We want to add a robotic lawn mower with its own charging dock to our garden range. We sell only online, to people with lawns up to about 1,500 m² and slopes up to 30 %, and no dealer will ever visit them. It has to keep to the customer's lawn, turn away from whatever it touches, and find its way home to charge. Plan on 15,000 sets a year. The shop price is about €900, so I need the landed cost, dock included, near €260.

It must run on our removable 18 V 5 Ah pack (125 x 78 x 64 mm, 0.7 kg, three blade slots 16 mm apart in its front end) and mow for 2.5 hours per charge, so the average draw can't exceed 36 W. It lives outdoors all season and gets hosed down: IP45. Keep it under 300 mm high so it gets beneath shrubs. The customer should be able to set the cutting height without tools, over at least 35 to 50 mm, and change blades with one ordinary screwdriver. The blades must stop within 2 s when someone presses stop or lifts it, and it has to pass the robotic mower safety standard, EN 50636-2-107.

Everything goes out by courier in one carton, and breakages and returns would eat our margin. Mower and dock together should pack within 700 x 600 x 400 mm and weigh under 14 kg. People are rough as well: the hand-hold must take 110 N, the height control a 3 N m twist if it's one that turns, and the stop control a 100 N push. How you build it and who makes it is up to you.

**Design reasoning**

**Slope, charge and weight**

I start with a budget of 12.6 kg: about 11 kg for the mower and 1.6 kg for the dock. On a 30 % slope 11 kg pulls back with 108 N x 0.287 = 31 N, and I add 10 N for rolling in grass. On a wheel of 108 mm radius that makes 41 x 0.108 / 2 = 2.2 N m for each of two driven wheels. A bought 42 mm planetary gearmotor gives 3 N m rated and 6 N m at peak, at 30 rpm, which is 0.34 m/s.

Driving all four wheels would grip better, but two more gearmotors at 0.7 kg each bring the set to 14.0 kg, right at the limit, and they cost money. So I drive the two rear wheels at different speeds to steer, and let two casters follow in front, 390 mm ahead of the axle. The gearmotors lie on the axle line. Each reaches 101 mm inward, which leaves 106 mm between them, and the pack's bay fits there. The heavy things then sit over the driven wheels.

The pack holds 90 Wh, and 90 / 36 = 2.5 h. If drives and boards take about 11 W, the cutter has 25 W on average. That rules out a heavy bar blade. I choose a disc with three swinging blades of 35 x 18 x 0.6 mm, under 3 g each, which fold back when they meet a stone. Their tips sweep 225 mm. At 0.34 m/s that is 275 m² an hour, or about 690 m² per charge.

For staying on the lawn I weigh satellite positioning against a boundary wire. The price decides for the wire: it needs two pickup coils on a small board in the nose, and a pulse driver in the dock.

**A cutter that moves inside a sealed tub**

Height could be set by moving the wheels or the cutter. Moving the wheels disturbs drives, casters and docking height, so the cutter moves. Its 57 mm motor hangs in a cup that slides 30 mm on two 8 mm rods. A motorised lift would need a further motor and driver, so the customer turns a knob.

A lead screw above the motor would need its travel on top of the motor's height. I put it 68 mm behind the cutter's axis, in line with the rods, and reach it from the knob through an 80-tooth gear and a 16-tooth pinion. With 8 mm lead, 270 degrees of knob give 3.75 turns and 30 mm, with four settings from 30 to 60 mm. A knob straight on the screw would need 3.75 turns and couldn't point at a height. The cutter hangs off to one side of the rods, so the slide could jam: with friction of 0.15 the sleeves must be longer than 2 x 0.15 x 68 = 20 mm. They are 40 mm.

An EPDM bellows closes the gap between cup and tub. Its folds are 15.5 mm long at the lowest cut and close solid at 14.4 mm, so only about 1 mm is spare. A guard dish rides on the cup, its hem 3 mm below the blades at every height.

**Knocks, lifting and stop**

A switched front bumper feels only what lies ahead. I float the whole hood and skirt on four sprung posts, free to move 8 mm any way, with a magnet over a three-axis sensor under the lid. At full speed the mower carries 0.5 x 11 x 0.34² = 0.64 J. The springs, 6 N/mm together, take 0.19 J over 8 mm. Braking takes some of the rest, and rubber buffers at the posts must take what remains.

Each caster stem drops 8 mm when the ground goes away, and takes a magnet away from its switches. Stop, a missing hood or two dropped casters cut and short the cutter motor without any program. Each switch pulls its line low only while its magnet is near, so a lost magnet or broken wire reads as pressed, missing or lifted.

**Materials for 15,000 a year**

At this volume nearly all the plastic pieces are injection moulded. A thermoformed hood would need its post tubes, screw bosses and lamp seats glued in; moulding includes them. Moulding asks for even walls and draft: 3.5 mm for tub and lid, 3.2 mm for the covers, hollow towers instead of solid ones. Outside skins are ASA for sunlight, and tub and lid PC-ABS. Motor cup, mounts, disc and caster forks are glass-filled nylon, since they carry bearings, screws or shock. Tyres are TPE moulded over glass-filled polypropylene wheels. Blades are blanked from 420 stainless, hardened and ground; caster pins are headed from 304; the disc's hub is turned aluminium; the seals of lid, bay and hatch are die-cut foam.

**A dock that shares the carton**

Contacts low at the nose would sit in wet grass. I place two strips on the rear deck and hang two bronze leaves from a tower on the mower's left. The strips are 20 mm wide and the leaves 12 mm, set so that the mower may stand 11 mm to either side. The plate is open at both ends, so the mower drives on through. Parked, the set measures 612 x 543 x 342 mm, and I mean mower and dock to travel as one block. The packing must bear on tub and wheels, because the hood moves.

**Wiring and assembly**

Battery and drive leads stay short at the rear, and the cutter's leads hang in a loop for its travel. Controls, lamps, rain pins and charging strips join through three sealed plugs on the lid, with slack so the top cover can be lifted off.

Rods, bellows and cutter go into the tub first, then bridge and gears, drives, battery bay and boards. The lid closes on a sponge ring with 17 screws driven from below into blind bosses. Casters, hood, tail and top cover follow, then knob, pack, wheels, guard and disc. For service, the pack slides out behind a latched hatch, and each blade is held by one slotted screw.

**Against the brief**

- Lawn of 1,500 m²: to be tested. Three charges sweep about 2,060 m², but paths overlap.
- Slope of 30 %: torque met, 2.2 against 3 N m straight uphill; if one wheel must push alone in a turn, 4.4 against the 6 N m peak. Grip on wet grass is to be tested; I estimate it needs a friction of about 0.6. If the tyres don't reach that, they need deeper lugs, or more of the weight must move back over the driven wheels.
- Our 18 V pack: fits as drawn; the bay, rails and contacts are built round its 125 x 78 x 64 mm and its slots 16 mm apart. But the rails leave only about 0.2 mm a side at its front end, and it isn't shown that this covers the tolerances of pack and bay. They have to be added up, and the rails cut back if they don't fit.
- 2.5 hours at 36 W: to be tested in real grass.
- IP45: to be tested. The weakest place is the lid seal across the back, with 148 mm between screws.
- Height under 300 mm: met, 256 mm.
- Cutting height 35 to 50 mm without tools: met, 30 to 60 mm.
- Blade change with one screwdriver: met; spare blades come with new screws that carry thread locker.
- Blades stopped within 2 s: to be tested for the stop control and a full lift; I estimate 1.1 s. Missed when the mower is tipped up by its rear grip: the casters stay on the ground, and the tilt sensor has to let a 30 % slope pass, at which the rear wheels are already about 390 x 0.287 = 112 mm up. The rear wheels need a lift sensor too, which cuts off the cutter as the casters' switches do; how their fixed mounts can give way for it and still seal the tub has to be worked out.
- EN 50636-2-107: to be tested. At the lowest cut the blades run 12.5 mm below the skirt's edge, and only the guard's hem shields them there. Between the rear wheels there is no skirt, and the tail stands about 50 mm off the ground. If the standard's foot probe can reach the blades from any side at any height, the skirt must come down and be carried across the tail, which costs clearance over bumps.
- Carton space: not shown yet. The bare set is within the limit as drawn, 612 x 543 x 342 mm. Whether the missing bumpers, the packing, adapter, boundary wire and pegs find room in the gaps round it and the 88 mm left in length, 57 mm in width and 58 mm in height has to be laid out before release. Courier drops are to be tested.
- Under 14 kg: to be tested on the scales. The budget for mower and dock is 12.6 kg; adapter, boundary wire and pegs come on top, and so do the rear lift sensor and the bumpers.
- Hand-hold, 110 N: it acts 28 mm behind the rear plate, and the fascia's screw rows are 33.5 mm apart, so 110 x 28 / 33.5 / 2 = 46 N on each screw of the lower pair. That is modest; the path on through lid and tub is to be tested.
- Height control, 3 N m: about 14 MPa on the knob's two keys and 176 N on the gear's stop. To be tested.
- Stop control, 100 N: after 6 mm the button's hem lands on the top cover, which spares the plunger. The cover's bending is to be tested.
- Keeping to the lawn and finding home: to be tested with the wire laid.
- Turning away on contact: missed at the wheels and tail, which lie outside the floating hood; backing into something shows only in the current drawn. Knocks from ahead and on the front flanks are sensed; at full speed, into the buffers, they are to be tested. Wheels and tail need sensed bumpers of their own, which take length in the carton and room beside the dock's tower.
- Landed cost near €260: not costed; pieces, moulds, assembly and freight have to be priced before release. The boundary wire, hand-set height, two driven wheels and moulded pieces serve it.

The model below still lacks the rear lift sensor and the bumpers at wheels and tail, and its skirt hasn't been lowered or carried across the tail. Sensor and bumpers hold up the release, and so does the skirt until the foot probe has been tried. So do the pack's tolerances, the carton's layout and the costing, until they are worked out.

design.py (build123d, millimetres) builds the pieces and their assembly, and ends with product, the parts list, where each made piece names the folder of its shop programs. Its other words: bodies: what moves as one, the first standing still; joins: how the copies of a body hold; joints: a tree, each at 0 in the pose drawn; stops: copies that meet at the end of a range; loops: pins that close a linkage; couples: gears, screws, belts and cables; followers: pushed along until they touch; springs: their two ends; cables: drawn only; order: each copy with the way it comes from, and how far; show: about six seconds of the product at work; slings: cloth or cord fast to two bodies; bends: pressed aside as the other moves; yearly: how many are made in a year; spec: the ratings, loads, sizes and flows of such a product; drives: what moves each axis; unit: two parts of one bought reducer or screw. Part 1 of 4:

FILE: design.py
"""Robotic lawn mower on its charging dock. x to the mower's right, y forward, z up from the floor under the rear axle."""
import functools
import math

from build123d import *


# ---------------------------------------------------------------- common sizes
WALL = 3.5  # chassis tub and lid
FRAME = 3  # flanges, plates and carriers
SKIN = 3.2  # outer covers
THIN = 2.4  # small mouldings
DRAFT = 1
FINE_DRAFT = 0.6  # bosses, ribs and deep pockets
BIG = dict(boss=8, pilot=3.1, clear=4.4)  # 3.9 mm screws for plastics
SMALL = dict(boss=6.2, pilot=2.3, clear=3.3)  # 2.9 mm screws for plastics
PCB = 1.6
TIGHT = 0.09  # press fits on plastic, on the diameter
SQUEEZE = 0.5  # press fits of rubber, on the diameter
GLUE = 0.1  # play of a glued seat, on the diameter
FAR = 400  # past the whole mower
SIDE = Plane.YZ  # sketches in y and z, raised along x
REAR = Plane.XZ  # sketches in x and z, raised toward -y

# ---------------------------------------------------------------- wheels and drives
GROUND = 12  # the dock's deck
WHEEL_R = 108
AXLE_Z = GROUND + WHEEL_R
WHEEL_X, WHEEL_W = 164, 39  # inner face, width
RIM_R, TREAD_R = 93, 100.5
LUGS, LUG_W = 24, 8  # in each of two rows
SPOKES, NOTCH_AT = 5, 76
CAP_R, CAP_HUB_D, CAP_TOP = 88, 34, 47.5
AXLE_D, AXLE_FLAT = 12, 4.5  # two flats, 9 across
AXLE_STEP, AXLE_END = 175, 192
MOUNT_X, MOUNT_WEB = 154, 3.5
MOUNT_HOLES = [(a * 20, b * 27) for a in (-1, 1) for b in (-1, 1)]
GEARBOX_D, GEARBOX_L, GEARBOX_PCD = 42, 44, 35
DRIVE_MOTOR_D, DRIVE_MOTOR_L = 36, 57
CASTER_X, CASTER_Y, CASTER_R, CASTER_W, TRAIL = 72, 390, 40, 30, 22
STEM_D, CASTER_DROP = 7.85, 8  # the stems fall freely in their pressed-in 8 mm bushes when the mower is lifted

# ---------------------------------------------------------------- chassis
TUB_PLAN = [(146, -32, 7), (146, 110, 20), (112, 146, 20), (112, 425, 30)]  # right half at the rim
TUB_DRAFT = 1.5
RIM_Z, LIP = 160, 4
LID_Z = RIM_Z + LIP
FLOOR_Z, HIGH_FLOOR_Z, FLOOR_STEP_Y = 66, 104, 85  # the floor rises over the cutter
NOSE_FLOOR_Z, NOSE_STEP_Y = 112, 345  # and again over the casters
FLANGE = 5.5
LID_SCREWS = [(122, -43), (74, -43), (157, 45), (157, 102), (134, 139), (123, 220), (123, 305), (123, 395), (0, 436)]  # right half
HUMP_PLAN, HUMP_Z, DOME_Z = [(106, -31.5, 8), (106, 280, 30)], 210, 174
POSTS = [(143, 168), (139, 338)]  # right half
WELL_Z, WELL_TOP, WELL_D = 120, 183, 37
POST_SPRING = dict(outer=16, wire=3, fitted=40, free=40.5, coils=6)  # the four hold the hood with 6 N/mm sideways
POST_STUB = POST_SPRING["outer"] / 2 - POST_SPRING["wire"] + 0.15  # radius that the end coils are wound onto
BALL_Z, BALL_D = 187, 12
FLOAT, BUFFER = 8, 1.5  # travel of hood and skirt on impact, and the last of it, which rubber takes

# ---------------------------------------------------------------- cutter, drawn at its highest
CUT_HIGH, CUT_LOW, CUT_STEPS = 60, 30, 4
CUTTER_Y = 212
BLADE_Z = GROUND + CUT_HIGH
BLADE_L, BLADE_W, BLADE_T, BLADE_EYE, BLADE_HOLE = 35, 18, 0.6, 9, 6.2
PIVOT_R = 86  # the blades' tips sweep 225 mm
DISC_R, GUARD_R, GUARD_Z = 95, 121, 87
CUP_Z, CUP_TOP, CUP_BORE = 89.5, 168, 58.4
BLADE_MOTOR_D, BLADE_MOTOR_L, BLADE_MOTOR_PCD = 57, 58, 42
ROD_X, ROD_D, ROD_L = 42, 8, 90  # one rod at each side of the lead screw, in its line; greased
SLEEVE_Z, SLEEVE_TOP, OVERRUN = 146.5, 186.5, 0.5  # the carrier has room to spare at both ends
PILLARS = [(68, 146), (56, 254)]  # right half
BRIDGE_Z = 187
KNOB_Y, KNOB_D, KNOB_Z, KNOB_TOP = 192, 64, 243, 266
MODULE, GEAR_TEETH, PINION_TEETH, GEAR_W, LEAD = 1, 80, 16, 7, 8
GEAR_Z = BRIDGE_Z + FRAME + 0.3
SCREW_Y = KNOB_Y - MODULE * (GEAR_TEETH + PINION_TEETH) / 2
KNOB_TURN = (CUT_HIGH - CUT_LOW) / LEAD * 360 * PINION_TEETH / GEAR_TEETH
DETENT_R, DETENT_BALL, DETENT_HOLE, DETENT_SEAT = 28, 6, 3.8, 171.5  # holds 0.2 N m at the knob; the cutter's weight gives 0.07
DOG_AT, DOG_W, DOG_RS = 45, 4, (12, 22)  # on the gear; it ends the knob's turn at a sector of the lid

# ---------------------------------------------------------------- top cover; outlines are right halves of (x, y, corner radius)
DECK_EDGE = [(60, -109, 60), (164, -75.5, 30), (184, -61, 6), (192, 44, 6), (147, 70, 30), (84, 91, 12)]
DECK_CREASE = [(40, -76, 60), (150, -56, 30), (179, -53, 6), (187, 42, 6), (145, 66, 30), (83, 87, 12)]
DECK_CROWN = [(0, 253, 950), (110, 252, 950), (160, 250, 650), (200, 247, 290)]  # x, height at the crest, radius along y
DECK_CREST_Y = -50
DECK_LINES = [[(40, -56), (150, -43), (177, -12)], [(40, -67), (152, -52), (180, -28)]]
PANEL_PLAN, PANEL_LIP = [(142, 56, 3), (140, 260, 40), (82, 400, 22)], [(70, 386, 3), (68, 395, 3)]
PANEL_ROWS = [(50, 243, 76, 6), (120, 238, 72, 7), (195, 232, 66, 7), (265, 226.5, 60, 6.5), (335, 220, 54, 2), (410, 212.5, 48, 0.3)]  # y, shoulder height, spine's half width and rise
COVER_HEM = [(-140, 237.3), (-105, 237.3), (-62, 238), (-15, 239.5), (15, 235.5), (44, 228), (66, 233.3), (430, 207.8)]  # lower edge: y, z
CONSOLE_PLAN, CONSOLE_Z = [(41, -33, 14), (43, 114, 6)], 258
PAD_PLAN, PAD_Z = [(54, 105, 8), (52, 234, 12)], 245
WINDOW_PLAN, WINDOW_T, FILM_T = [(38, -30, 11), (39, 58, 3)], 1, 0.2
KEY_Y, KEY_PITCH = -4, 11.5  # five keys under the film
DISPLAY_FLOOR, DISPLAY_Z, DISPLAY_Y = 232, 250.8, 15
STOP_Y, STOP_W, STOP_L, STOP_TOP, STOP_FLOOR, STOP_TRAVEL = 87, 70, 44, 268, 244, 6
PLUNGER_D, STOP_GUIDE = 12.6, (221, 258)  # acetal in a long guide, so that a push on a corner doesn't jam it
STOP_MAGNET_Y, STOP_MAGNET_TOP = 42, 244.5  # under the display board: 30 mT at its two sensors, 6 when STOP is pressed
PLUNGER_FOOT = [(5, STOP_MAGNET_Y - STOP_Y - 6, 4.5), (11, 10, 9)]  # about the button's middle
RAIN_X, RAIN_Y, RAIN_Z = 81, 28, 256
BLOCK_X, BLOCK_Y, PEDESTAL_Z, BLOCK_Z = -152, 12, 261, 266
STRIP_PITCH, STRIP_W, STRIP_T = 24, 20, 0.6
COVER_SCREWS = [(21, KNOB_Y, KNOB_Z - 1 - SKIN)]  # under the knob
DECK_SCREWS = [(108, -42, 230)]  # from below, up two chimneys of the lid
COVER_PEG = (45, 365)

# ---------------------------------------------------------------- hood and skirt; a ring is (side x, corner y, nose x, nose y, height at y = 160, slope)
HOOD_RINGS = [(199.5, 366, 126, 482.6, 128, 0), (199, 364, 125, 482, 155, 0), (197, 356, 119, 474, 176, -0.048), (191, 324, 103, 456, 200, -0.08),
              (185, 306, 94, 442, 220, -0.088), (131, 258, 76, 394, 225, -0.07)]
HOOD_CORNER_R, HOOD_NOSE_R = 40, 50
ARCH_RINGS = [(198.8, 128, 0), (196.2, 160, 0), (185, 210.5, -0.13), (125, 232, -0.03)]  # over the wheel: side x, height at y = 160, slope
HOOD_STEP = [(183.5, 149, 8), (198, 162, 16), (201, 184), (201, 520)]  # in plan, the shoulder by which the flank steps out
HOOD_HEM = [(0, 135.5), (173, 135.5), (175, 141), (199, 146.5), (520, 146.5)]  # y, z
ARCH_R = 118
HOOD_SCREWS = [(176, 222, 184), (152, 403, 146.5), (60, 464, 146.5)]  # right half: x, y, height of the boss's end
HEAD_LAMP_X, HEAD_LAMP_Y, HEAD_LAMP_Z = 55, 441, 174
BUMP_MAGNET_Y, BUMP_MAGNET = 408, (10, 5)
MAGNET_D, MAGNET_H = 6, 3  # of the STOP button and the casters
SKIRT_Z, SKIRT_REAR_Y, SKIRT_NOSE_Y = 54.5, 118, 503
SKIRT_RINGS = [(206.5, 388, 134, 495, SKIRT_Z), (205, 386, 133, 493, 123), (200, 368, 127, 485, 148)]

# ---------------------------------------------------------------- tail
PLATE_Y = -52  # outer face of the rear plate
FASCIA_PLAN = [(58, -107, 40), (170, -70, 0)]
FASCIA_TOP = 236.5
FASCIA_FACE = [(74, 190, 3), (80, 177, 4.5), (98, 175.5, 10), (130, 161, 8), (153, 165, 8), (162, FASCIA_TOP, 4.5)]  # x, z
GRIP = [(67, 200, 4), (54, 227, 4)]
TAIL_LENS = [(58, 231.5), (157, 226), (158.5, 235.5), (58, 235.5)]
FASCIA_SCREW = (134.5, 175)
GRIP_SCREW = (36, 208.5)  # through the rear plate into the lid
COMB_W, COMB_H = 11, 7  # width and height of a honeycomb cell with its wall
TAIL_LAMP = (112, -72, 223)  # middle of a lamp board
REAR_PLATE = [(76, 60, 6), (78, 66.5, 1), (150, 66.5, 9), (150, 192, 6), (62, 192, 4), (50, 222, 6)]
PLATE_SCREWS, LID_PLATE_SCREW, PLATE_SINK = [(142, 76), (58, 84), (58, 138)], (88, 172.5), 1.2
HATCH_FACE = [(72, 63, 7), (72, 148, 6), (40, 160, 8)]
HATCH_PANEL = [(58, 73, 8), (58, 137, 5), (34, 149, 6)]
HATCH_Y, HATCH_LABEL = -74, (-22, 97, 60, 34)  # the recess for a label: x, z, width, height
HINGE_X, HINGE_Y, HINGE_Z = -78, -60.5, (82, 138)
PIN_SEAT, PIN_EYE = 2.97, 3.25  # for the 3 mm pins of hinge and latch
LATCH_X, LATCH_Z, LATCH_R, LATCH_W = 34, 105, 20, 24
LATCH_PIVOT = (62, -69)
PACK_W, PACK_H, PACK_L, PACK_Z = 78, 64, 125, 112  # 18 V 5 Ah pack
BAY_END = 74
BAY_TABS = [(-16, 132), (0, 132), (16, 132)]  # minus, thermistor, plus

# ---------------------------------------------------------------- boards
MAIN_SIZE, MAIN_Y, MAIN_Z, MAIN_HOLES = (200, 92), 71, 152, [(90, -39), (90, 39), (34, 39)]
COIL_SIZE, COIL_Y, COIL_Z, COIL_HOLE = (96, 30), 392, 129, 22
HALL_SIZE, HALL_HOLE = (50, 20), 20  # the boards over the casters, and the one under the hood's magnet
HALL_PLUG, BUMP_PLUG_Y, BUMP_DEPTH = (11, 6.5), -6.5, WALL + 2
LAMP_SIZE, LAMP_HOLE = (48, 18), 19
DISPLAY_SIZE, DISPLAY_HOLES = (62, 66), (26, 28)
DOCK_BOARD_SIZE = (104, 33)
MAIN_PLUGS = {"battery": (0, 107), "thermistor": (-25, 112), "charge": (-93, 77), "right drive": (93, 53), "left drive": (-93, 53), "cutter": (92, 87), "cutter Hall": (93, 72), "display": (46, 30), "rain": (62, 30),
              "tail lamp": (72, 30), "boundary": (-94, 94), "left lift": (-80, 112), "right lift": (-68.5, 112), "bump": (-56, 112), "head lamp": (-45, 112)}  # x, y
COIL_PLUG_Y, LAMP_PLUG = -8, (6, -5.5)  # from the boards' middles
DOCK_PLUGS, DOCK_PLUG_Z = {"supply": -23.5, "contacts": -37, "loop": 38}, 311  # y

# ---------------------------------------------------------------- dock
DOCK_REAR, DOCK_FRONT, DOCK_HALF, DOCK_CORNER = -105, 482, 241, 55
RAMP, BEVEL, DOCK_LIP = 49, 17, 2
ANCHOR_X, ANCHOR_YS = 226, (-41, 188.5, 418)
SLOT_PITCH, SLOT_W = 19, 5
TREAD_ROWS, TREAD_PITCH, CHANNEL_W = 8, 25, 24
TOWER_Y, TOWER_HALF = 4.5, 75  # middle and half depth at the seam
SOCKET_X, SOCKET_TOP, SEAM_Z = (-296, -230), 53, 118
TOWER_BACK = [(-293, GROUND), (-287.5, SEAM_Z), (-271, 342)]  # x, z
TOWER_THROAT, HEAD_TIP, HEAD_Z, HEAD_TOP = (-233.5, -223), -81, 298, 342
TOWER_R, THROAT_R = 86, 38
DOCK_LEDS, DOCK_KEYS = [(-21, 324), (-21, 316.5)], [(1, 320.5), (16, 320)]  # y, z
CONTACT_ROOT_Y, CONTACT_TOUCH_Y, CONTACT_T, CONTACT_W = -38, 18, 0.8, 12  # each presses with about 3 N
CONTACT_PITCH = 32  # each stays on its own strip with the mower up to 11 mm aside


# ---------------------------------------------------------------- sketches and plain features
def both(half):
    """A whole outline from its right half."""
    return [*half, *((-p[0], *p[1:]) for p in half[::-1] if p[0])]


def pair(places):
    """Each place and its mirror image."""
    return [(side * p[0], *p[1:]) for p in places for side in ((1, -1) if p[0] else (1,))]


def span(x0, x1, y0, y1, r=0):
    return [(x0, y0, r), (x1, y0, r), (x1, y1, r), (x0, y1, r)]


def about(x, y, w, h, r=0):
    return span(x - w / 2, x + w / 2, y - h / 2, y + h / 2, r)


def polar(r, angle, x=0, y=0):
    return x + r * math.cos(math.radians(angle)), y + r * math.sin(math.radians(angle))


def tan(angle):
    return math.tan(math.radians(angle))


def corner(before, here, after):
    """The ways into and out of a corner, its turn to the left, and the way that halves it."""
    come, go = (here - before).normalized(), (after - here).normalized()
    return come, go, math.atan2(come.cross(go).Z, come.dot(go)), Vector(-come.Y - go.Y, come.X + go.X).normalized()


def drawn_in(points, inset):
    """The corners (x, y, radius) of an outline, anticlockwise and drawn in by inset."""
    corners = [(Vector(p[0], p[1]), p[2] if len(p) > 2 else 0) for p in points]
    if sum(a[0].cross(b[0]).Z for a, b in zip(corners, corners[1:] + corners[:1])) < 0:
        corners.reverse()
    moved = []
    for k, (here, r) in enumerate(corners):
        _, _, turn, inward = corner(corners[k - 1][0], here, corners[(k + 1) % len(corners)][0])
        here = here + inward * (inset / math.cos(turn / 2))
        moved.append((here.X, here.Y, max(r - math.copysign(1, turn) * inset, 0.3) if r else 0))
    return moved


def outline(points, z=0, inset=0, slope=0, at=Plane.XY):
    """A sketch through corners (x, y, radius), drawn in by inset, on the plane z + slope * y."""
    corners = drawn_in([(p[0], p[1] * math.hypot(1, slope), *p[2:]) for p in points], inset)
    runs = []
    for k, (x, y, r) in enumerate(corners):
        here = Vector(x, y)
        come, go, turn, inward = corner(Vector(corners[k - 1][:2]), here, Vector(corners[(k + 1) % len(corners)][:2]))
        leg = r * math.tan(abs(turn) / 2)
        runs.append([here - come * leg, here + inward * math.copysign(r / math.cos(turn / 2) - r, turn), here + go * leg] if r else [here])
    edges = []
    for run, after in zip(runs, runs[1:] + runs[:1]):
        edges += [Edge.make_three_point_arc(*run)] if len(run) > 1 else []
        edges.append(Edge.make_line(run[-1], after[0]))
    tilted = Plane((0, 0, z), x_dir=(1, 0, 0), z_dir=(0, -slope, 1))
    return Face(Wire(edges)).moved(at.location * tilted.location)


def through(*sketches):
    """A ruled loft whose flat sides are true planes."""
    sides = Solid.make_loft([s.outer_wire() for s in sketches], ruled=True).faces()
    return Solid(Shell([Face(f.outer_wire()) if f.geom_type != GeomType.PLANE and f.is_planar else f for f in sides]))


def prism(points, z0, z1, draft=0, inset=0, at=Plane.XY):
    """The outline at z0, raised to z1 and narrowing by the draft."""
    if not draft:
        return Solid.extrude(outline(points, z0, inset, at=at), at.z_dir * (z1 - z0))
    return through(outline(points, z0, inset, at=at), outline(points, z1, inset + abs(z1 - z0) * tan(draft), at=at))


def turned(profile, x=0, y=0, at=Plane.XY):
    """A profile of (radius, z) revolved about the upright through x, y."""
    return Solid.revolve(outline(profile, at=Plane.XZ), 360, Axis.Z).moved(at.location * Pos(x, y))


def peg(x, y, d, z0, z1, draft=0, at=Plane.XY):
    """A round of diameter d at z1 that widens toward z0 by the draft."""
    return turned([(0, z0), (d / 2 + abs(z1 - z0) * tan(draft), z0), (d / 2, z1), (0, z1)], x, y, at)


def boss(x, y, root, tip, screw=BIG, at=Plane.XY):
    return peg(x, y, screw["boss"], root, tip, FINE_DRAFT, at)


def pilot(x, y, mouth, floor, screw=BIG, at=Plane.XY):
    """A cored hole for a thread-forming screw: straight where the screw grips, drafted below."""
    r, way, deep = screw["pilot"] / 2, math.copysign(1, floor - mouth), abs(floor - mouth)
    grip = [(r, mouth + way * 12), (r - (deep - 12) * tan(FINE_DRAFT), floor)] if deep > 15 else [(r, floor)]
    return turned([(0, mouth), (r + 0.3, mouth), (r, mouth + way * 0.5), *grip, (0, floor)], x, y, at)


def seat(x, y, d, mouth, grip, floor):
    """An upward hole that is straight where it grips, and drafted beyond."""
    return turned([(0, mouth - 1), (d / 2, mouth - 1), (d / 2, mouth + grip), (d / 2 - (floor - mouth - grip) * tan(FINE_DRAFT), floor), (0, floor)], x, y)


def rib(a, b, root, tip, t=1.6, at=Plane.XY):
    """A drafted rib from a to b, t thick at its tip."""
    across = Vector(a[1] - b[1], b[0] - a[0]).normalized() * (t / 2)
    corners = [(p[0] + s * across.X, p[1] + s * across.Y) for p, s in ((a, 1), (b, 1), (b, -1), (a, -1))]
    return prism(corners, tip, root, -FINE_DRAFT, at=at)


def below(hem, drop=0):
    """All that lies under a line of (y, z), right across the mower."""
    return prism([*((y, z - drop) for y, z in hem), (hem[-1][0], -50), (hem[0][0], -50)], -FAR, FAR, at=SIDE)


def mirrored(solids):
    return [s for solid in solids for s in (solid, solid.mirror(Plane.YZ))]


def mix(a, b, t):
    return [mix(p, q, t) for p, q in zip(a, b)] if isinstance(a, (list, tuple)) else a + (b - a) * t


def blended(rings, blend):
    """A loft through rings of (corners, z, inset, slope): straight from ring to ring, each crease rounded over the blend's length."""
    def share(a, b):
        gap = sum(math.hypot(p[0] - q[0], p[1] - q[1], a[1] + a[3] * p[1] - b[1] - b[3] * q[1]) for p, q in zip(a[0], b[0])) / len(a[0])
        return min(blend / gap, 0.4)
    runs, start = [], rings[0]
    for before, ring, after in zip(rings, rings[1:], rings[2:]):
        a, b = mix(ring, before, share(ring, before)), mix(ring, after, share(ring, after))
        runs += [(start, a), (a, mix(ring, mix(a, b, 0.5), 0.5), b)]
        start = b
    runs.append((start, rings[-1]))
    faces = [outline(*rings[0]), outline(*rings[-1])]
    for run in runs:
        faces += Shell.make_loft([outline(*ring).outer_wire() for ring in run], ruled=len(run) == 2).faces()
    return Solid(Shell(faces))


def tube(x, y, outer, bore, z0, z1, at=Plane.XY):
    return turned([(bore / 2, z0), (outer / 2, z0), (outer / 2, z1), (bore / 2, z1)], x, y, at)


def band(points, z0, z1, outer, inner, at=Plane.XY):
    """A wall that follows an outline, between two insets."""
    return Solid.extrude(Face(outline(points, z0, outer, at=at).outer_wire(), [outline(points, z0, inner, at=at).outer_wire()]), at.z_dir * (z1 - z0))


def bent(path, t, radius):
    """The section of a strip of thickness t, bent along a middle line with this inner radius."""
    left, right = [], []
    for k, here in enumerate(map(Vector, path)):
        come = (here - Vector(path[k - 1])).normalized() if k else None
        go = (Vector(path[k + 1]) - here).normalized() if k + 1 < len(path) else come
        come = go if come is None else come
        turn = math.atan2(come.cross(go).Z, come.dot(go))
        aside = Vector(-come.Y - go.Y, come.X + go.X).normalized() * (t / 2 / math.cos(turn / 2))
        radii = (radius, radius + t)[::1 if turn > 0 else -1] if turn else (0, 0)
        left.append((*tuple(here + aside)[:2], radii[0]))
        right.append((*tuple(here - aside)[:2], radii[1]))
    return left + right[::-1]


def cut(solids):
    add(solids, mode=Mode.SUBTRACT)


# ---------------------------------------------------------------- top cover
@functools.cache
def deck_crown(depth):
    sections = []
    for x, top, r in sorted({*DECK_CROWN, *pair(DECK_CROWN)}):
        crest = [Vector(x, y, top - depth - (y - DECK_CREST_Y) ** 2 / (2 * r)) for y in (-120, -10, 100)]
        arc = Edge.make_bezier(crest[0], crest[1] * 2 - (crest[0] + crest[2]) / 2, crest[2])
        sections.append(Wire([arc, *Wire.make_polygon([crest[2], (x, 100, 170), (x, -120, 170), crest[0]], close=False).edges()]))
    return Solid.make_loft(sections)


def panel_crown(depth):
    sections = []
    for y, z, w, rise in PANEL_ROWS:
        half = [(150, z - 4), (125, z - 2), (w + 22, z - 0.4), (w + 14, z), (w + 7, z + rise / 2), (w, z + rise), (w - 8, z + rise + 0.5), (w / 2, z + rise + 1.5)]
        poles = [Vector(x, y, h - depth) for x, h in both(half)]
        arc = Edge.make_bspline(poles, [0] * 3 + list(range(len(poles) - 2)) + [len(poles) - 3] * 3, 3)
        sections.append(Wire([arc, *Wire.make_polygon([poles[-1], (-150, y, 180), (150, y, 180), poles[0]], close=False).edges()]))
    return Solid.make_loft(sections)


@functools.cache
def cover_body(depth):
    """Deck, top panel, console and pads as one solid, depth under the outer skin."""
    deck = [(both(ring), z, inset, 0) for ring, z, inset in ((DECK_EDGE, 215, depth - 0.8), (DECK_EDGE, 242 - depth * 0.6, depth), (DECK_CREASE, 253.6 - depth * 0.9, depth))]
    with BuildPart() as body:
        add(blended(deck, 2.5) & deck_crown(depth))
        add(panel_crown(depth) & prism(both(PANEL_PLAN), 195, 260, 2, depth - 1))
        add(prism(both(CONSOLE_PLAN), CONSOLE_Z - depth, 232, -22, depth * 0.7))
        add(prism(both(PAD_PLAN), PAD_Z - depth, 226, -15, depth * 0.8))
        add(prism(about(RAIN_X, RAIN_Y, 26, 34, 5), RAIN_Z - depth, 238, -12, depth * 0.8))
        add(prism(about(BLOCK_X, BLOCK_Y, 55, 38, 6), PEDESTAL_Z - depth, 236, -2, depth))
    return body.part


def console_pocket(plan, floor, grow, above):
    return prism(plan, floor - grow, CONSOLE_Z + above, -DRAFT, -grow)


def display_pocket(grow=0, above=1):
    return console_pocket(about(0, DISPLAY_Y, DISPLAY_SIZE[0] + 3, DISPLAY_SIZE[1] + 11, 6), DISPLAY_FLOOR, grow, above)


def stop_pocket(grow=0, above=1):
    return console_pocket(about(0, STOP_Y, STOP_W + 1, STOP_L + 1, 7), STOP_FLOOR, grow, above)


def knob_pocket(grow=0, above=1):
    return peg(0, KNOB_Y, KNOB_D + 2 + 2 * grow, PAD_Z + above, KNOB_Z - 1 - grow, DRAFT)


DISPLAY_BOSSES = [(a * DISPLAY_HOLES[0], DISPLAY_Y + b * DISPLAY_HOLES[1]) for a in (-1, 1) for b in (-1, 1)]
DISPLAY_EXIT, GROMMET_D, GROMMET_WALL = (0, DISPLAY_Y + 6), 12, 1.5  # the cable's plug passes the hole
RAIN_PINS = [(RAIN_X, RAIN_Y + s * 4.5) for s in (-1, 1)]
STRIP_XS = [BLOCK_X + s * STRIP_PITCH / 2 for s in (-1, 1)]
BLOCK_SCREWS, BLOCK_SEAT = [(x, BLOCK_Y) for x in STRIP_XS], PEDESTAL_Z - 6  # the block's bosses reach down into cups
STOP_DRAIN = (24, STOP_Y)
STRIP_HALF = 12  # from a strip's middle to its legs
LID_SLEEVE_TOP = 216
WINDOW_Z = CONSOLE_Z - FILM_T - WINDOW_T
KEY_SLOT = about(0, KEY_Y, 5 * KEY_PITCH + 2, 14, 6)


def plunger_sleeve(grow=0):
    return peg(0, 0, PLUNGER_D + grow, STOP_GUIDE[0] - 1, STOP_CEILING - 0.3, FINE_DRAFT)


def make_top_cover():
    r, thinned = GROMMET_D / 2, DISPLAY_FLOOR - GROMMET_WALL
    with BuildPart() as cover:
        add(cover_body(0))
        add(prism(both(PANEL_LIP), 218, 210, -20) & panel_crown(-1.4))
        cut(cover_body(SKIN))
        cut(below(COVER_HEM))
        for line in DECK_LINES:  # styling lines across the deck
            cut(prism(both([(x, y - 1.5) for x, y in line] + [(x, y + 1.5) for x, y in line[::-1]]), 235, 260) - deck_crown(0.8))
        # pockets for display, STOP button and knob
        add([pocket(SKIN, -1.5) for pocket in (display_pocket, stop_pocket, knob_pocket)])
        cut([display_pocket(), stop_pocket(), knob_pocket(), prism(about(RAIN_X, RAIN_Y, 15, 19, 2), RAIN_Z - 1.2, RAIN_Z + 1, -10)])
        cut(prism(both(WINDOW_PLAN), WINDOW_Z, CONSOLE_Z + 1, inset=-0.2))
        add([boss(x, y, DISPLAY_FLOOR - 1, DISPLAY_Z, SMALL) for x, y in DISPLAY_BOSSES])
        add([peg(0, STOP_Y, PLUNGER_D + 4.8, STOP_FLOOR - 1, end, FINE_DRAFT) for end in STOP_GUIDE])  # guides the button's plunger
        add(peg(0, STOP_MAGNET_Y, 15.4, DISPLAY_FLOOR - 1, STOP_MAGNET_TOP + 2.7, DRAFT))  # closed cup in which the plunger's magnet rides
        add(peg(0, KNOB_Y, 19, KNOB_Z - 2, LID_SLEEVE_TOP, FINE_DRAFT))  # keeps the knob shaft's O-ring in
        add([boss(x, y, 216.5, 196, SMALL) for x, y in pair([COVER_PEG])] + [boss(x, y, 250, z) for x, y, z in pair(DECK_SCREWS)] + [peg(x, y, 10.4, PEDESTAL_Z - 1, BLOCK_SEAT - THIN, DRAFT) for x, y in BLOCK_SCREWS])
        cut([pilot(x, y, DISPLAY_Z, DISPLAY_FLOOR, SMALL) for x, y in DISPLAY_BOSSES]
            + [pilot(x, y, 196, 215, SMALL) for x, y in pair([COVER_PEG])] + [pilot(x, y, z, 248.5) for x, y, z in pair(DECK_SCREWS)]
            + [peg(x, y, BIG["clear"], z - 1, z + SKIN + 1) for x, y, z in pair(COVER_SCREWS)]
            + [plunger_sleeve(0.3).moved(Pos(0, STOP_Y)), peg(*STOP_DRAIN, 8, STOP_FLOOR - 4, STOP_FLOOR + 1), peg(0, STOP_MAGNET_Y, 11, DISPLAY_FLOOR - 4, STOP_MAGNET_TOP + 0.7, DRAFT)]
            + [turned([(0, thinned - 2.5), (r + 3, thinned - 2.5), (r + 2.5, thinned), (r, thinned), (r, DISPLAY_FLOOR + 1), (0, DISPLAY_FLOOR + 1)], *DISPLAY_EXIT), peg(0, KNOB_Y, 15.2, LID_SLEEVE_TOP - 1, KNOB_Z, FINE_DRAFT)]
            + [peg(x, y, 3.2, RAIN_Z - 4, RAIN_Z) for x, y in RAIN_PINS]
            + [s for x, y in BLOCK_SCREWS for s in (peg(x, y, 6, PEDESTAL_Z + 1, BLOCK_SEAT, DRAFT), peg(x, y, SMALL["clear"], BLOCK_SEAT - 4, BLOCK_SEAT + 1))]
            + [prism(about(x, BLOCK_Y + s * STRIP_HALF, STRIP_W + 1.4, 3, 0.6), PEDESTAL_Z - 4, PEDESTAL_Z + 1) for x in STRIP_XS for s in (-1, 1)])
        # ticks of the four cutting heights
        ticks = [Pos(0, KNOB_Y, PAD_Z) * Rot(0, 0, 90 + k * KNOB_TURN / (CUT_STEPS - 1)) * Pos(KNOB_D / 2 + 5.5, 0) for k in range(CUT_STEPS)]
        cut([prism(about(0, 0, 5, 1.6), -0.5, 1).moved(place) for place in ticks])
    return cover.part


def make_window():
    with BuildPart() as window:
        extrude(outline(both(WINDOW_PLAN)), WINDOW_T)
        cut(prism(KEY_SLOT, -1, WINDOW_T + 1))  # the keys stand in it, 0.4 under the film
    return window.part


def make_key_film():
    with BuildPart() as film:
        extrude(outline(both(WINDOW_PLAN)), FILM_T)
    return film.part


# ---------------------------------------------------------------- hood and skirt
def nose_ring(side, corner, nose_x, nose_y, rear=0):
    return both([(side, rear), (side, corner, HOOD_CORNER_R), (nose_x, nose_y, HOOD_NOSE_R)])


HOOD_SHIFTS = [(1, 0), (1, 0.15), (0.9, 0.55), (0.9, 0.55), (0.75, 0.85), (0.1, 1)]  # each ring inward and downward, for an even wall


@functools.cache
def hood_nose(depth):
    return blended([(nose_ring(*ring[:4], rear=30), ring[4] - 160 * ring[5] - depth * down, depth * inward, ring[5]) for ring, (inward, down) in zip(HOOD_RINGS, HOOD_SHIFTS)], 5 - depth * 0.4)


@functools.cache
def hood_body(depth):
    """The hood as one solid, depth under its outer skin; its flanks step in over the wheels."""
    shifts = HOOD_SHIFTS[:2] + HOOD_SHIFTS[-2:]
    arch = blended([(both([(x, 10), (x, 200)]), z - 160 * slope - depth * down - 3 * (z < 130), depth * inward, slope) for (x, z, slope), (inward, down) in zip(ARCH_RINGS, shifts)], 5 - depth * 0.4)
    behind = prism(span(-FAR, FAR, 25, 190), 126.5, 240) - prism(both(HOOD_STEP), 120, 245, FINE_DRAFT, depth)
    return hood_nose(depth) - (behind - arch)


def wheel_arch():
    return peg(0, AXLE_Z, 2 * ARCH_R, -FAR, FAR, at=SIDE)


def head_lens_plan(grow=0):
    """A band round the brow."""
    return band(nose_ring(*HOOD_RINGS[4][:4]), 160, 220, -9.5 - grow, -3.5 + grow) & prism(span(-FAR, FAR, 400 - grow, 500), 150, 230)


HEAD_LAMP_BOSSES = pair([(HEAD_LAMP_X + s * LAMP_HOLE, HEAD_LAMP_Y) for s in (-1, 1)])
SOCKET_Z, SOCKET_D, SOCKET_GRIP = 180, 16, 6  # mouth, bore and seat of the tubes that take the posts
BUMP_MAGNET_Z = DOME_Z + 4  # 40 mT at the switch under it, and over 10 wherever the hood floats
HOOD_OPENING = [(129, 0), (129, 257, 38), (74, 391, 48)]
LENS_BED = 2.4


def magnet_peg():
    """Hollow, with the magnet's seat in its lower end."""
    (d, high), at = BUMP_MAGNET, (0, BUMP_MAGNET_Y)
    return peg(*at, d + 3.2, 215, BUMP_MAGNET_Z, FINE_DRAFT) - peg(*at, d + GLUE, BUMP_MAGNET_Z - 1, BUMP_MAGNET_Z + high) - peg(*at, d - 1.7, BUMP_MAGNET_Z, 216, FINE_DRAFT)


def make_hood():
    with BuildPart() as hood:
        add(hood_body(0))
        cut(hood_body(SKIN))
        cut([below(HOOD_HEM), wheel_arch(), prism(both(HOOD_OPENING), 190, 250), prism(span(-FAR, FAR, 0, 48), 200, 250)])
        # tubes and bosses inside
        inside = [peg(x, y, WELL_D - 2 * FLOAT - 0.2, 235, SOCKET_Z, FINE_DRAFT) - seat(x, y, SOCKET_D, SOCKET_Z, SOCKET_GRIP, 240) for x, y in pair(POSTS)]
        inside += [boss(x, y, z + 45, z) - pilot(x, y, z, z + 46) for x, y, z in pair(HOOD_SCREWS)]
        inside += [boss(x, y, 205, HEAD_LAMP_Z + PCB, SMALL) - pilot(x, y, HEAD_LAMP_Z + PCB, 206, SMALL) for x, y in HEAD_LAMP_BOSSES]
        inside.append(magnet_peg())
        add((Compound(inside) & hood_body(SKIN / 2)).solids())
        cut(head_lens_plan(0.15) - hood_nose(0).moved(Pos(0, 0, -LENS_BED)))
        cut([prism(about(x, 448.5, 28, 3, 1), 170, 200) for x, _ in pair([(HEAD_LAMP_X, 0)])])  # lets the light out
    return hood.part


def make_head_lens():
    with BuildPart() as lens:
        add(head_lens_plan() & hood_nose(0).moved(Pos(0, 0, 1)))
        cut(hood_nose(0).moved(Pos(0, 0, -LENS_BED)))
    return lens.part


BUMPER_RINGS = [(202, 408, 146, SKIRT_NOSE_Y, SKIRT_Z), (201, 407, 145, 502, 106), (198, 380, 128, 488, 119)]
SKIRT_OPENING = [(170, 100), (170, 134, 3), (191, 134, 3), (191, 206, 3), (166, 210, 5), (166, 234, 5), (191, 238, 3), (191, 326, 20), (106, 452, 30)]


@functools.cache
def skirt_body(depth):
    rings = [(nose_ring(*ring[:4], rear=SKIRT_REAR_Y + 1.5 * k), ring[4] - (depth if k == 0 else 0), depth, 0) for k, ring in enumerate(SKIRT_RINGS)]
    bumper = [(both([(x - 8, corner - 40), (x, corner, HOOD_CORNER_R), (nose_x, nose_y, HOOD_NOSE_R)]), z - (depth if k == 0 else 0), depth, 0) for k, (x, corner, nose_x, nose_y, z) in enumerate(BUMPER_RINGS)]
    with BuildPart() as body:
        add(blended(rings, 5))
        add(blended(bumper, 5))
        add(below(HOOD_HEM, 0.3 + depth), mode=Mode.INTERSECT)
    return body.part


HOOD_SEATS = [HOOD_SCREWS[0][2] - THIN] + [z - 0.3 - SKIN for _, _, z in HOOD_SCREWS[1:]]  # where the screws' heads bear


def skirt_towers(depth=0):
    return [peg(x, y, 13.4 - 2 * depth, 144 - depth * 2, z - depth, DRAFT) for x, y, z in pair(HOOD_SCREWS[:1])]


def make_skirt():
    with BuildPart() as skirt:
        add(skirt_body(0))
        cut(skirt_body(SKIN))
        cut(prism(both(SKIRT_OPENING), 40, 160))
        add(skirt_towers() + [peg(x, y, 9, z - 2, z) for x, y, z in pair(HOOD_SCREWS[1:])])  # seats of the hood
        cut(skirt_towers(THIN) + [peg(x, y, BIG["clear"], z - 5, z + 1) for x, y, z in pair(HOOD_SCREWS)])
    return skirt.part


# ---------------------------------------------------------------- tail: fascia, rear plate, hatch
def fascia_face(depth):
    """All that lies ahead of the fascia's V-shaped face, moved in by depth."""
    return prism(both([*FASCIA_PLAN, (170, -20, 0)]), 240, 150, 3, depth - 0.2)


def fascia_frame(depth):
    return prism(both(FASCIA_FACE), -PLATE_Y - depth, 115, DRAFT, depth, at=REAR)


def grip_pocket(grow=0):
    return prism(both(GRIP), 112, -PLATE_Y + SKIN - grow, 4, -0.4 - grow, at=REAR)


def honeycomb():
    """Dimples on both wings, inside the triangle between grip, lens and lower corner."""
    cells, depth = [], 0.9
    for row in range(8):
        for column in range(9):
            x, z = 146 - COMB_W * (column + row % 2 / 2) - row * 0.7, 220 - COMB_H * row * 0.8
            if x > 72 + row * 7.2 and math.dist((x, z), FASCIA_SCREW) > 11:
                y = FASCIA_PLAN[0][1] + (x - FASCIA_PLAN[0][0]) * wing_slope() + (240 - z) * tan(3) * math.hypot(1, wing_slope())
                w, h = COMB_W / 2 - 0.9, COMB_H / 2 - 0.6
                corners = [(x + w, z - h / 2), (x + w, z + h / 2), (x, z + h), (x - w, z + h / 2), (x - w, z - h / 2), (x, z - h)]
                cells.append(Solid.extrude(Face(Wire.make_polygon([(a, y + depth + (a - x) * wing_slope(), b) for a, b in corners])), (0, -3, 0)))
    return mirrored(cells)


def wing_slope():
    (x0, y0, _), (x1, y1, _) = FASCIA_PLAN
    return (y1 - y0) / (x1 - x0)


TAIL_BOSSES = pair([(TAIL_LAMP[0] + s * LAMP_HOLE, TAIL_LAMP[2]) for s in (-1, 1)])


def make_fascia():
    seat = -PLATE_Y + SKIN
    with BuildPart() as fascia:
        add(fascia_frame(0) & fascia_face(0))
        cut(fascia_frame(SKIN) & fascia_face(SKIN))
        inside = fascia_face(SKIN / 2)
        add([s & inside for s in (grip_pocket(SKIN), *(peg(x, z, 12.4, 95, -PLATE_Y, DRAFT, REAR) for x, z in pair([FASCIA_SCREW])),
                                  *(boss(x, z, 105, -TAIL_LAMP[1], SMALL, REAR) for x, z in TAIL_BOSSES))])
        cut([grip_pocket(), *(peg(x, z, 7.8, 95, seat, FINE_DRAFT, REAR) for x, z in pair([FASCIA_SCREW]))])
        cut([peg(x, z, BIG["clear"], 50, 60, at=REAR) for x, z in pair([FASCIA_SCREW, GRIP_SCREW])]
            + [pilot(x, z, -TAIL_LAMP[1], -TAIL_LAMP[1] + 6.5 + (136 - abs(x)) * wing_slope(), SMALL, REAR) for x, z in TAIL_BOSSES])
        cut(prism(both([*TAIL_LENS[:2], (159.2, 240), (58, 240)]), 60, 115, inset=-0.15, at=REAR) - fascia_face(1.2))  # bed of the lens, open to the top cover
        cut([prism(about(x, 231.4, 44, 2.6, 1), 70, 112, at=REAR) for x, _ in pair([TAIL_LAMP[::2]])])  # lets the light out
        cut(honeycomb())
        border = band(both(FASCIA_FACE), 60, 115, 3.6, 4.8, REAR) - fascia_face(0.5)  # a line that sets off the lip along each wing's lower edge
        cut([border & prism(span(s * 84, s * 149, 150, 184), 50, 120, at=REAR) for s in (1, -1)])
    return fascia.part


def make_tail_lens():
    with BuildPart() as lens:
        add(prism(both(TAIL_LENS), 60, 115, at=REAR) & fascia_face(-0.5))
        cut(fascia_face(1.2))
    return lens.part


def bay(grow=0):
    """The room for the battery, which narrows away from the hatch."""
    return prism(about(0, PACK_Z, PACK_W + 4.2, PACK_H + 4.2, 7), -PLATE_Y + (-1 if grow else 1), -BAY_END - grow, FINE_DRAFT, -grow, REAR)


PACK_END, RAIL_PLAY, RAILS = BAY_END - 6, 0.1, (27, 10)  # the pack's front face; rails at x and z from its middle


def bay_ribs():
    """Two rails on each wall guide the pack, and ribs on the end wall stop it clear of the contacts' shoulders."""
    (x, z), w, h = RAILS, PACK_W / 2 + 3, PACK_H / 2 + 3
    lines = [((s * x, PACK_Z - h), (s * x, PACK_Z + h)) for s in (-1, 1)] + [((-w, PACK_Z + s * z), (w, PACK_Z + s * z)) for s in (-1, 1)]
    room = about(0, PACK_Z, PACK_W + 2 * RAIL_PLAY, PACK_H + 2 * RAIL_PLAY)
    way_in = [prism(room, -BAY_END - 2, -PLATE_Y, -FINE_DRAFT, at=REAR), prism(room, -PLATE_Y - 12, -PLATE_Y, -20, at=REAR)]
    rails = [rib(a, b, -BAY_END - 1, -PLATE_Y - 1, 1, REAR).cut(*way_in) for a, b in lines]
    return [s & bay(THIN / 2) for ribs in (*rails, *(rib(a, b, -BAY_END - 1, -PACK_END, 1.6, REAR) for a, b in lines)) for s in ribs.solids()]


HINGE_LUG, FRAME_Y = 4.5, -56
CATCH_ROOT, CATCH_X, CATCH_Y = 74.5, 76, -56.6  # its face is square to the line from the latch's pivot, so a pull can't open it
HATCH_RIM_Y = PLATE_Y - 2.5


def make_rear_plate():
    face, back = -PLATE_Y, -PLATE_Y - FRAME
    with BuildPart() as plate:
        add(prism(both(REAR_PLATE), back, face, DRAFT, at=REAR))
        # frame round the hatch, with the catch for the latch
        add(prism(both(HATCH_FACE), face - 1, -FRAME_Y, DRAFT, -2.7, REAR) - prism(both(HATCH_FACE), face - 2, -FRAME_Y + 1, inset=-0.7, at=REAR))
        cut(prism(span(CATCH_ROOT, CATCH_X + 1.5, LATCH_Z - 9, LATCH_Z + 9), back - 1, -CATCH_Y, at=REAR))  # window that frees the catch
        extrude(outline([(72.7, CATCH_Y + 1.5), (CATCH_ROOT, CATCH_Y + 1.5), (CATCH_X, CATCH_Y), (CATCH_X, CATCH_Y - 0.6), (73.8, CATCH_Y - 3.4), (72.7, CATCH_Y - 3.4)], LATCH_Z - 8), 16)
        for z, way in zip(HINGE_Z, (-1, 1)):  # hinge lugs
            lug = [(HINGE_X - 3.6, PLATE_Y + 1), (HINGE_X - 3.4, HINGE_Y - 3.4, 3.3), (HINGE_X + 3.4, HINGE_Y - 3.4, 3.3), (HINGE_X + 3.6, PLATE_Y + 1)]
            add(prism(lug, z, z + way * HINGE_LUG))
            cut(peg(HINGE_X, HINGE_Y, PIN_SEAT, z - 5, z + 5))
        # battery bay
        add(bay(THIN))
        cut(bay())
        add(bay_ribs())
        screws = pair([FASCIA_SCREW])
        add([boss(x, z, back + 1, back - 9, at=REAR) for x, z in screws])
        cut([pilot(x, z, face, back - 10, at=REAR) for x, z in screws]
            + [peg(x, z, BIG["clear"], back - 1, face + 1, at=REAR) for x, z in pair([*PLATE_SCREWS, LID_PLATE_SCREW, GRIP_SCREW])]
            + [peg(x, z, 8.4, face + 1, face - PLATE_SINK, 5, REAR) for x, z in pair([*PLATE_SCREWS, LID_PLATE_SCREW])]
            + [prism(about(x, z, TAB_T, 8 - TIGHT), -BAY_END + 1, -BAY_END - 4, at=REAR) for x, z in BAY_TABS])
    return plate.part


def latch_outline(grow=0):
    """The round thumb pad and its strap, in x and z."""
    half, r = LATCH_W / 2, LATCH_R
    return [(LATCH_X - r, LATCH_Z - r, r - 1), (LATCH_X + 13, LATCH_Z - r, 12), (LATCH_X + 21, LATCH_Z - half, 6), (85, LATCH_Z - half),
            (85, LATCH_Z + half), (LATCH_X + 21, LATCH_Z + half, 6), (LATCH_X + 13, LATCH_Z + r, 12), (LATCH_X - r, LATCH_Z + r, r - 1)]


LATCH_FLOOR, PLUG_D = -61, 5
LATCH_SPRING = (LATCH_X + 4, LATCH_Z)
LATCH_COIL = dict(outer=5.8, wire=0.6, fitted=LATCH_FLOOR - HATCH_Y - 1, free=14.5, coils=6)
PACK_PAD = (-20, 98, 30, 20)  # foam that holds the pack home and throws the hatch open: x, z, side, free thickness
PANEL_SINK = 1.5


def hatch_body(depth):
    """The hatch with its sunk panel and the latch's pocket, depth under the skin."""
    with BuildPart() as body:
        add(prism(both(HATCH_FACE), -HATCH_RIM_Y - depth, -HATCH_Y - depth, 2, depth, REAR))
        cut(prism(both(HATCH_PANEL), -HATCH_Y - PANEL_SINK - depth, -HATCH_Y + 1, -30, -depth * 0.6, REAR))
        cut(prism(latch_outline(), -LATCH_FLOOR - depth, -HATCH_Y + 1, -DRAFT, -0.6 - depth, REAR))
    return body.part


def make_hatch():
    with BuildPart() as hatch:
        add(hatch_body(0))
        cut(hatch_body(THIN))
        cut(prism(about(*HATCH_LABEL, 3), -HATCH_Y - PANEL_SINK - 0.3, -HATCH_Y, -10, at=REAR))
        r, foot = LATCH_COIL["outer"] / 2 - LATCH_COIL["wire"] + TIGHT / 2, -LATCH_FLOOR
        add(turned([(0, foot - 1), (r, foot - 1), (r, foot + 2.5), (r - 0.5, foot + 3.1), (0, foot + 3.1)], *LATCH_SPRING, REAR))  # grips the latch spring's end coils
        for z, way in zip(HINGE_Z, (1, -1)):  # hinge lugs
            lug = [(HINGE_X - 3.2, HINGE_Y - 3.2, 3.1), (-70.5, HINGE_Y - 3.2), (-70.5, HINGE_Y + 3.2), (HINGE_X - 3.2, HINGE_Y + 3.2, 3.1)]
            add(prism(lug, z + way * 0.25, z + way * (0.25 + HINGE_LUG)))
            cut(peg(HINGE_X, HINGE_Y, PIN_EYE, z - 5, z + 5))
        cut([peg(*LATCH_PIVOT, PIN_SEAT, LATCH_Z - 18, LATCH_Z + 18), peg(*LATCH_PIVOT, PLUG_D, 60, 70)])  # the pin goes in from below, and a plug shuts its way
    return hatch.part


LATCH_TURN = 14
LATCH_WEB = 1.8  # ties the hook to the eye, so that gasket and pad can't spread it


def make_latch():
    x, y = LATCH_PIVOT
    face, hook = HATCH_Y - 2, CATCH_Y - 0.05
    line = [(67, face), (67.4, face + 0.4), (68.6, face + 0.4), (69, face)]  # across the strap
    heel = [(70.5, face + 3), (70.5, LATCH_FLOOR - 0.05, 0.5), (68.5, LATCH_FLOOR - 0.05, 0.5), (68.5, face + 3)]  # rests on the hatch against the spring
    plan = [(LATCH_X - LATCH_R - 1, face), *line, (CATCH_X + 3, face, 5), (CATCH_X + 3, hook + 3.9, 1), (CATCH_X + 0.1, hook + 3.9), (CATCH_X - 1.1, hook + 1.8), (CATCH_X - 1.1, hook + 1.2),
            (CATCH_X + 0.1, hook), (CATCH_X + 0.1, face + 3, 2.5), *heel, (LATCH_X - LATCH_R - 1, face + 3)]
    web = [(x, face + 2), (CATCH_X + 1, face + 2), (CATCH_X + 1, LATCH_FLOOR - 0.6), (69.5, LATCH_FLOOR - 0.6), (x, y + 3)]
    with BuildPart() as latch:
        add([prism(plan, LATCH_Z, LATCH_Z + way * (LATCH_R + 1), FINE_DRAFT) for way in (1, -1)])
        add(prism(latch_outline(), 45, 85, at=REAR), mode=Mode.INTERSECT)
        add([peg(x, y, 7.4, LATCH_Z, LATCH_Z + way * LATCH_W / 2, FINE_DRAFT) for way in (1, -1)])
        add([prism(about(x, y - 3.6, 3.6, 2.4), LATCH_Z, LATCH_Z + way * LATCH_W / 2, FINE_DRAFT) for way in (1, -1)])
        add([prism(web, LATCH_Z, LATCH_Z + way * LATCH_WEB / 2, DRAFT) for way in (1, -1)])
        add(peg(*LATCH_SPRING, 4, -face - 2, -face - 5.3, 2, REAR))  # seats the spring
        cut([peg(x, y, 3.2, LATCH_Z + way * 20, LATCH_Z, FINE_DRAFT) for way in (1, -1)])
    return latch.part


# ---------------------------------------------------------------- rear wheels, each about its own z, inner face on z = 0
SPOKE_ANGLES = [k * 360 / SPOKES for k in range(SPOKES)]
CAP_Z, PAD_R = WHEEL_W - 1.5, 70  # underside of the cover's rim; inner edge of the pads in its notches

HUB_RECESS, HUB_TOP = AXLE_STEP - WHEEL_X, AXLE_END - WHEEL_X  # the washer seats on the shaft's end
BARB_Z, BARB = WHEEL_W - 10, 0.6  # where the cover's arms catch, and how deep


def around(solid, angles):
    return [solid.moved(Rot(0, 0, a)) for a in angles]


def notch(inner, grow=0):
    """A notch of the wheel cover, lying on +x."""
    return [(inner - grow, -11.5 - grow, 2), (92, -27 - grow * 1.2), (92, 27 + grow * 1.2), (inner - grow, 11.5 + grow, 2)]


def d_shape(d, flat, z0, z1, sides=(1,)):
    """A round with a flat on +x, or on both sides."""
    return peg(0, 0, d, z0, z1).cut(*(prism(span(s * flat, s * d, -d, d), z0 - 1, z1 + 1) for s in sides))


def rim_profile(inner):
    """The rim's outside, crowned so that the tread can't slide off."""
    return [(inner, 0), (RIM_R - 0.7, 0), (RIM_R, WHEEL_W / 2), (RIM_R - 0.7, WHEEL_W), (inner + 0.4, WHEEL_W)]


def wheel_windows():
    """Openings under the pads, through which the mould reaches their undersides."""
    top = WHEEL_W - 3
    return [s & peg(0, 0, 2 * (RIM_R - 3.3), -1, top, FINE_DRAFT) for s in around(prism(notch(PAD_R - 2.5, 0.5), top, -1, -FINE_DRAFT), SPOKE_ANGLES)]


def make_wheel():
    with BuildPart() as wheel:
        revolve(outline([(7, HUB_RECESS), (17.5, HUB_RECESS), (18.5, 0), (RIM_R - 2, 0), (RIM_R - 2, 3.2), (21.3, 3.2), (20.3, HUB_RECESS + 3), (7, HUB_RECESS + 3)], at=Plane.XZ), Axis.Z)
        revolve(outline(rim_profile(RIM_R - 3.7), at=Plane.XZ), Axis.Z)
        cut(wheel_windows())
        add(peg(0, 0, 19.6, HUB_RECESS, HUB_TOP, FINE_DRAFT))
        spokes = around(rib((8, 0), (RIM_R - 2.5, 0), 1, HUB_TOP - 1, 2), [a + turn for a in SPOKE_ANGLES for turn in (24, 48)])
        add([s - peg(0, 0, 37, -1, HUB_RECESS + 1) for s in spokes])
        add([s & peg(0, 0, 2 * (RIM_R - 2), 0, 50) for s in around(prism(notch(PAD_R + 0.3, -0.6), WHEEL_W - 3, WHEEL_W), SPOKE_ANGLES)])
        cut(around(prism(about(PAD_R + 4.5, 0, 4, 17, 1.5), WHEEL_W - 1.2, WHEEL_W + 1, -10), SPOKE_ANGLES))  # a slot in each pad
        add(around(prism(span(PAD_R + 0.3, PAD_R + 2.3, -8, 8), WHEEL_W - 3, BARB_Z, FINE_DRAFT), SPOKE_ANGLES))  # lips that the cover snaps under
        add(around(rib((52, 0), (62, 0), 1, CAP_Z + 0.75, 1.6), SPOKE_ANGLES))  # the cover rests on these
        cut(d_shape(AXLE_D + 0.1, AXLE_FLAT + 0.05, 0, WHEEL_W, (1, -1)))
    return wheel.part


def make_tyre():
    half, foot = WHEEL_W / 2, TREAD_R - 1
    def lug(way):
        """Widest at the tread's middle, tapering toward the sidewall."""
        inner, outer = [[(foot, -w / 2), (top, -w * 0.3), (top, w * 0.3), (foot, w / 2)] for w, top in ((LUG_W + 1, WHEEL_R - 0.03), (LUG_W, WHEEL_R - 0.3))]
        return through(outline(inner, half), outline(outer, half + way * (half - 0.5)))
    pitch, bottom = 360 / LUGS, -90 - NOTCH_AT
    with BuildPart() as tyre:
        revolve(outline([*rim_profile(0)[1:4], (TREAD_R - 1.2, WHEEL_W), (TREAD_R - 0.6, WHEEL_W - 0.4), (TREAD_R, half), (TREAD_R - 0.6, 0.4), (TREAD_R - 1.2, 0)], at=Plane.XZ), Axis.Z)
        add(around(lug(-1), [bottom + k * pitch for k in range(LUGS)]) + around(lug(1), [bottom + (k + 0.5) * pitch for k in range(LUGS)]))
    return tyre.part


def cap_body(depth):
    """The wheel cover's face, five swept hollows and hub, depth under the skin."""
    rim, face = CAP_Z + THIN - depth, CAP_Z + THIN + 2 - depth
    mouth = [polar(85, 19), polar(86, 51), polar(36, 84), polar(21, 80), polar(21, 48), polar(35, 44)]
    floor = [polar(82, 23), polar(83, 47), polar(39, 69), polar(26, 69), polar(26, 60), polar(40, 55)]
    def sheet(points, height):
        return Face(Wire.make_polygon([(x, y, height(x * math.cos(math.radians(38)) + y * math.sin(math.radians(38)))) for x, y in points]))
    hollow = Solid.make_loft([sheet(floor, lambda r: rim - 8 + (r - 22) * 0.13).outer_wire(), sheet(mouth, lambda r: face + 0.3).outer_wire()], ruled=True)
    with BuildPart() as body:
        revolve(outline([(0, 20 - depth), (CAP_R + depth, 20 - depth), (CAP_R + depth, rim), (20, face), (0, face)], at=Plane.XZ), Axis.Z)
        cut(around(hollow, SPOKE_ANGLES))
        add(turned([(0, rim - 1), (CAP_HUB_D / 2 + 1.5 - depth, rim - 1), (CAP_HUB_D / 2 - depth, CAP_TOP - depth, 3 - depth), (0, CAP_TOP - depth)]))
    return body.part


def make_wheel_cover():
    tip = PAD_R + 0.4 + BARB
    barb = [(PAD_R - 1.5, CAP_Z + 1), (PAD_R, CAP_Z + 1), (PAD_R + 0.1, BARB_Z), (tip, BARB_Z), (tip, BARB_Z - 0.5), (PAD_R - 0.1, BARB_Z - 2.8), (PAD_R - 1.3, BARB_Z - 2.8)]
    with BuildPart() as cover:
        add(cap_body(0))
        cut(cap_body(THIN))
        cut(around(prism(notch(PAD_R), 30, 50), SPOKE_ANGLES))
        add(around(prism(barb, -7, 7, at=REAR), SPOKE_ANGLES))
    return cover.part


# ---------------------------------------------------------------- dock
TOWER_BLOCK = (-225, TOWER_Y + 109.5)  # the plate is of full height left of this x, as far as this y
DOCK_ANCHORS = [*((ANCHOR_X, y) for y in ANCHOR_YS), (-ANCHOR_X, ANCHOR_YS[2]), (-278, DOCK_REAR + 17), (-278, TOWER_BLOCK[1] - 17)]
FOOT_SCREWS = [(-251, TOWER_Y + y) for y in (-58, -22, 22, 58)]
TAB_X = -262


def dock_ring(share):
    """The plate's outline, from its lip (0) to the edge of its deck (1)."""
    x, rear, front, r = DOCK_HALF - BEVEL * share, DOCK_REAR + RAMP * share, DOCK_FRONT - RAMP * share, DOCK_CORNER - 43 * share
    return [(-x, rear, 1), (x, rear, r), (x, front, r), (-x, front, r)]


def socket_room(grow=0):
    return prism(span(SOCKET_X[0] + 2.7, SOCKET_X[1] - 2.7, TOWER_Y - TOWER_HALF - 1.4, TOWER_Y + TOWER_HALF + 1.4, 3), GROUND - (1 if grow else 0), SOCKET_TOP + (0 if grow else 1), FINE_DRAFT * (1 if grow else -1), -grow)


def dock_body(depth):
    with BuildPart() as body:
        add(through(outline(dock_ring(0), -depth, depth * 2.2), outline(dock_ring(0), DOCK_LIP - depth * 0.6, depth * 2.2 + 0.1), outline(dock_ring(1), GROUND - depth, depth * 0.3)))
        add(prism([(SOCKET_X[0] - 1, DOCK_REAR, 5), (TOWER_BLOCK[0], DOCK_REAR, 2), (*TOWER_BLOCK, 2), (SOCKET_X[0] - 1, TOWER_BLOCK[1], 5)], -depth, GROUND - depth, 3, depth - 0.1))
    return body.part


def treads():
    """Rows of grip bars on both ramps; the outer ones follow the corners."""
    bars, middle = [], (DOCK_REAR + DOCK_FRONT) / 2
    gaps = [outline(about(s * (CHANNEL_W / 2 + k * TREAD_PITCH), middle, 3, 700)) for k in range(1, 8) for s in (-1, 1)]
    gaps += [outline(about(0, middle, CHANNEL_W + 3, 700)), outline(span(-FAR, FAR, DOCK_REAR + RAMP - 1, DOCK_FRONT - RAMP + 1)), outline(span(-FAR, TOWER_BLOCK[0] + 4, -FAR, 0))]
    for row in range(TREAD_ROWS):
        a, b = (row + 0.5) / (TREAD_ROWS + 0.5), (row + 1.1) / (TREAD_ROWS + 0.5)
        z = DOCK_LIP + (GROUND - DOCK_LIP) * a
        band = (outline(dock_ring(a)) - outline(dock_ring(b))).cut(*gaps)
        bars += [Solid.extrude(f.moved(Pos(0, 0, z - 0.4)), (0, 0, 1.5)) for f in band.faces()]
    return bars


DOCK_RIB_XS = pair([(x,) for x in (CHANNEL_W / 2 + 3, CASTER_X, WHEEL_X + 10)])
SLOT_YS = [SLOT_PITCH * (k + 0.5) for k in range(-2, 22)]


def make_dock_plate():
    with BuildPart() as plate:
        add(dock_body(0))
        cut(dock_body(FRAME))
        # ribs under the deck, and a bowl for each ground screw
        ribs = [rib((x, DOCK_REAR + 22), (x, DOCK_FRONT - 22), GROUND, 0, 2) for x, in DOCK_RIB_XS]
        ribs += [rib((-DOCK_HALF + 9, y), (DOCK_HALF - 9, y), GROUND, 0, 2) for y in (SLOT_PITCH * k for k in range(0, 23, 4))]
        bowls = [peg(x, y, 24.5, GROUND, 0, 5) for x, y in DOCK_ANCHORS]
        add(ribs[0].fuse(*ribs[1:], *bowls) & dock_body(FRAME / 2) & prism(span(-FAR, FAR, -FAR, 2 * FAR), 0, GROUND))
        cut([turned([(0, -1), (5, -1), (5, 2.5), (10, 2.5), (10.8, GROUND + 1), (0, GROUND + 1)], x, y) for x, y in DOCK_ANCHORS])
        cut([prism(about(s * 113, y, 186, SLOT_W), GROUND - 1.4, GROUND + 1, -10) for y in SLOT_YS for s in (-1, 1)])
        cut(prism(span(-4, 4, DOCK_REAR + RAMP - 6, DOCK_FRONT - RAMP + 6), GROUND - 1.6, GROUND + 1, -20))  # the boundary wire runs under this groove
        add(treads())
        # socket of the tower
        add(socket_room(THIN + 0.4))
        cut(socket_room())
        cut([peg(x, y, BIG["clear"], GROUND - 4, GROUND + 1) for x, y in FOOT_SCREWS] + [peg(TAB_X, TOWER_Y, 12, GROUND - 4, GROUND + 1)])
    return plate.part


def tower_plan(depth):
    """Narrows the tower toward its top and rounds the head's corners."""
    plan = [(-320, TOWER_Y - TOWER_HALF), (HEAD_TIP + 2.2, TOWER_Y - TOWER_HALF, 16), (HEAD_TIP + 2.2, TOWER_Y + TOWER_HALF, 16), (-320, TOWER_Y + TOWER_HALF)]
    return prism(plan, SEAM_Z - 5, HEAD_TOP + 5, FINE_DRAFT, depth - 0.05)
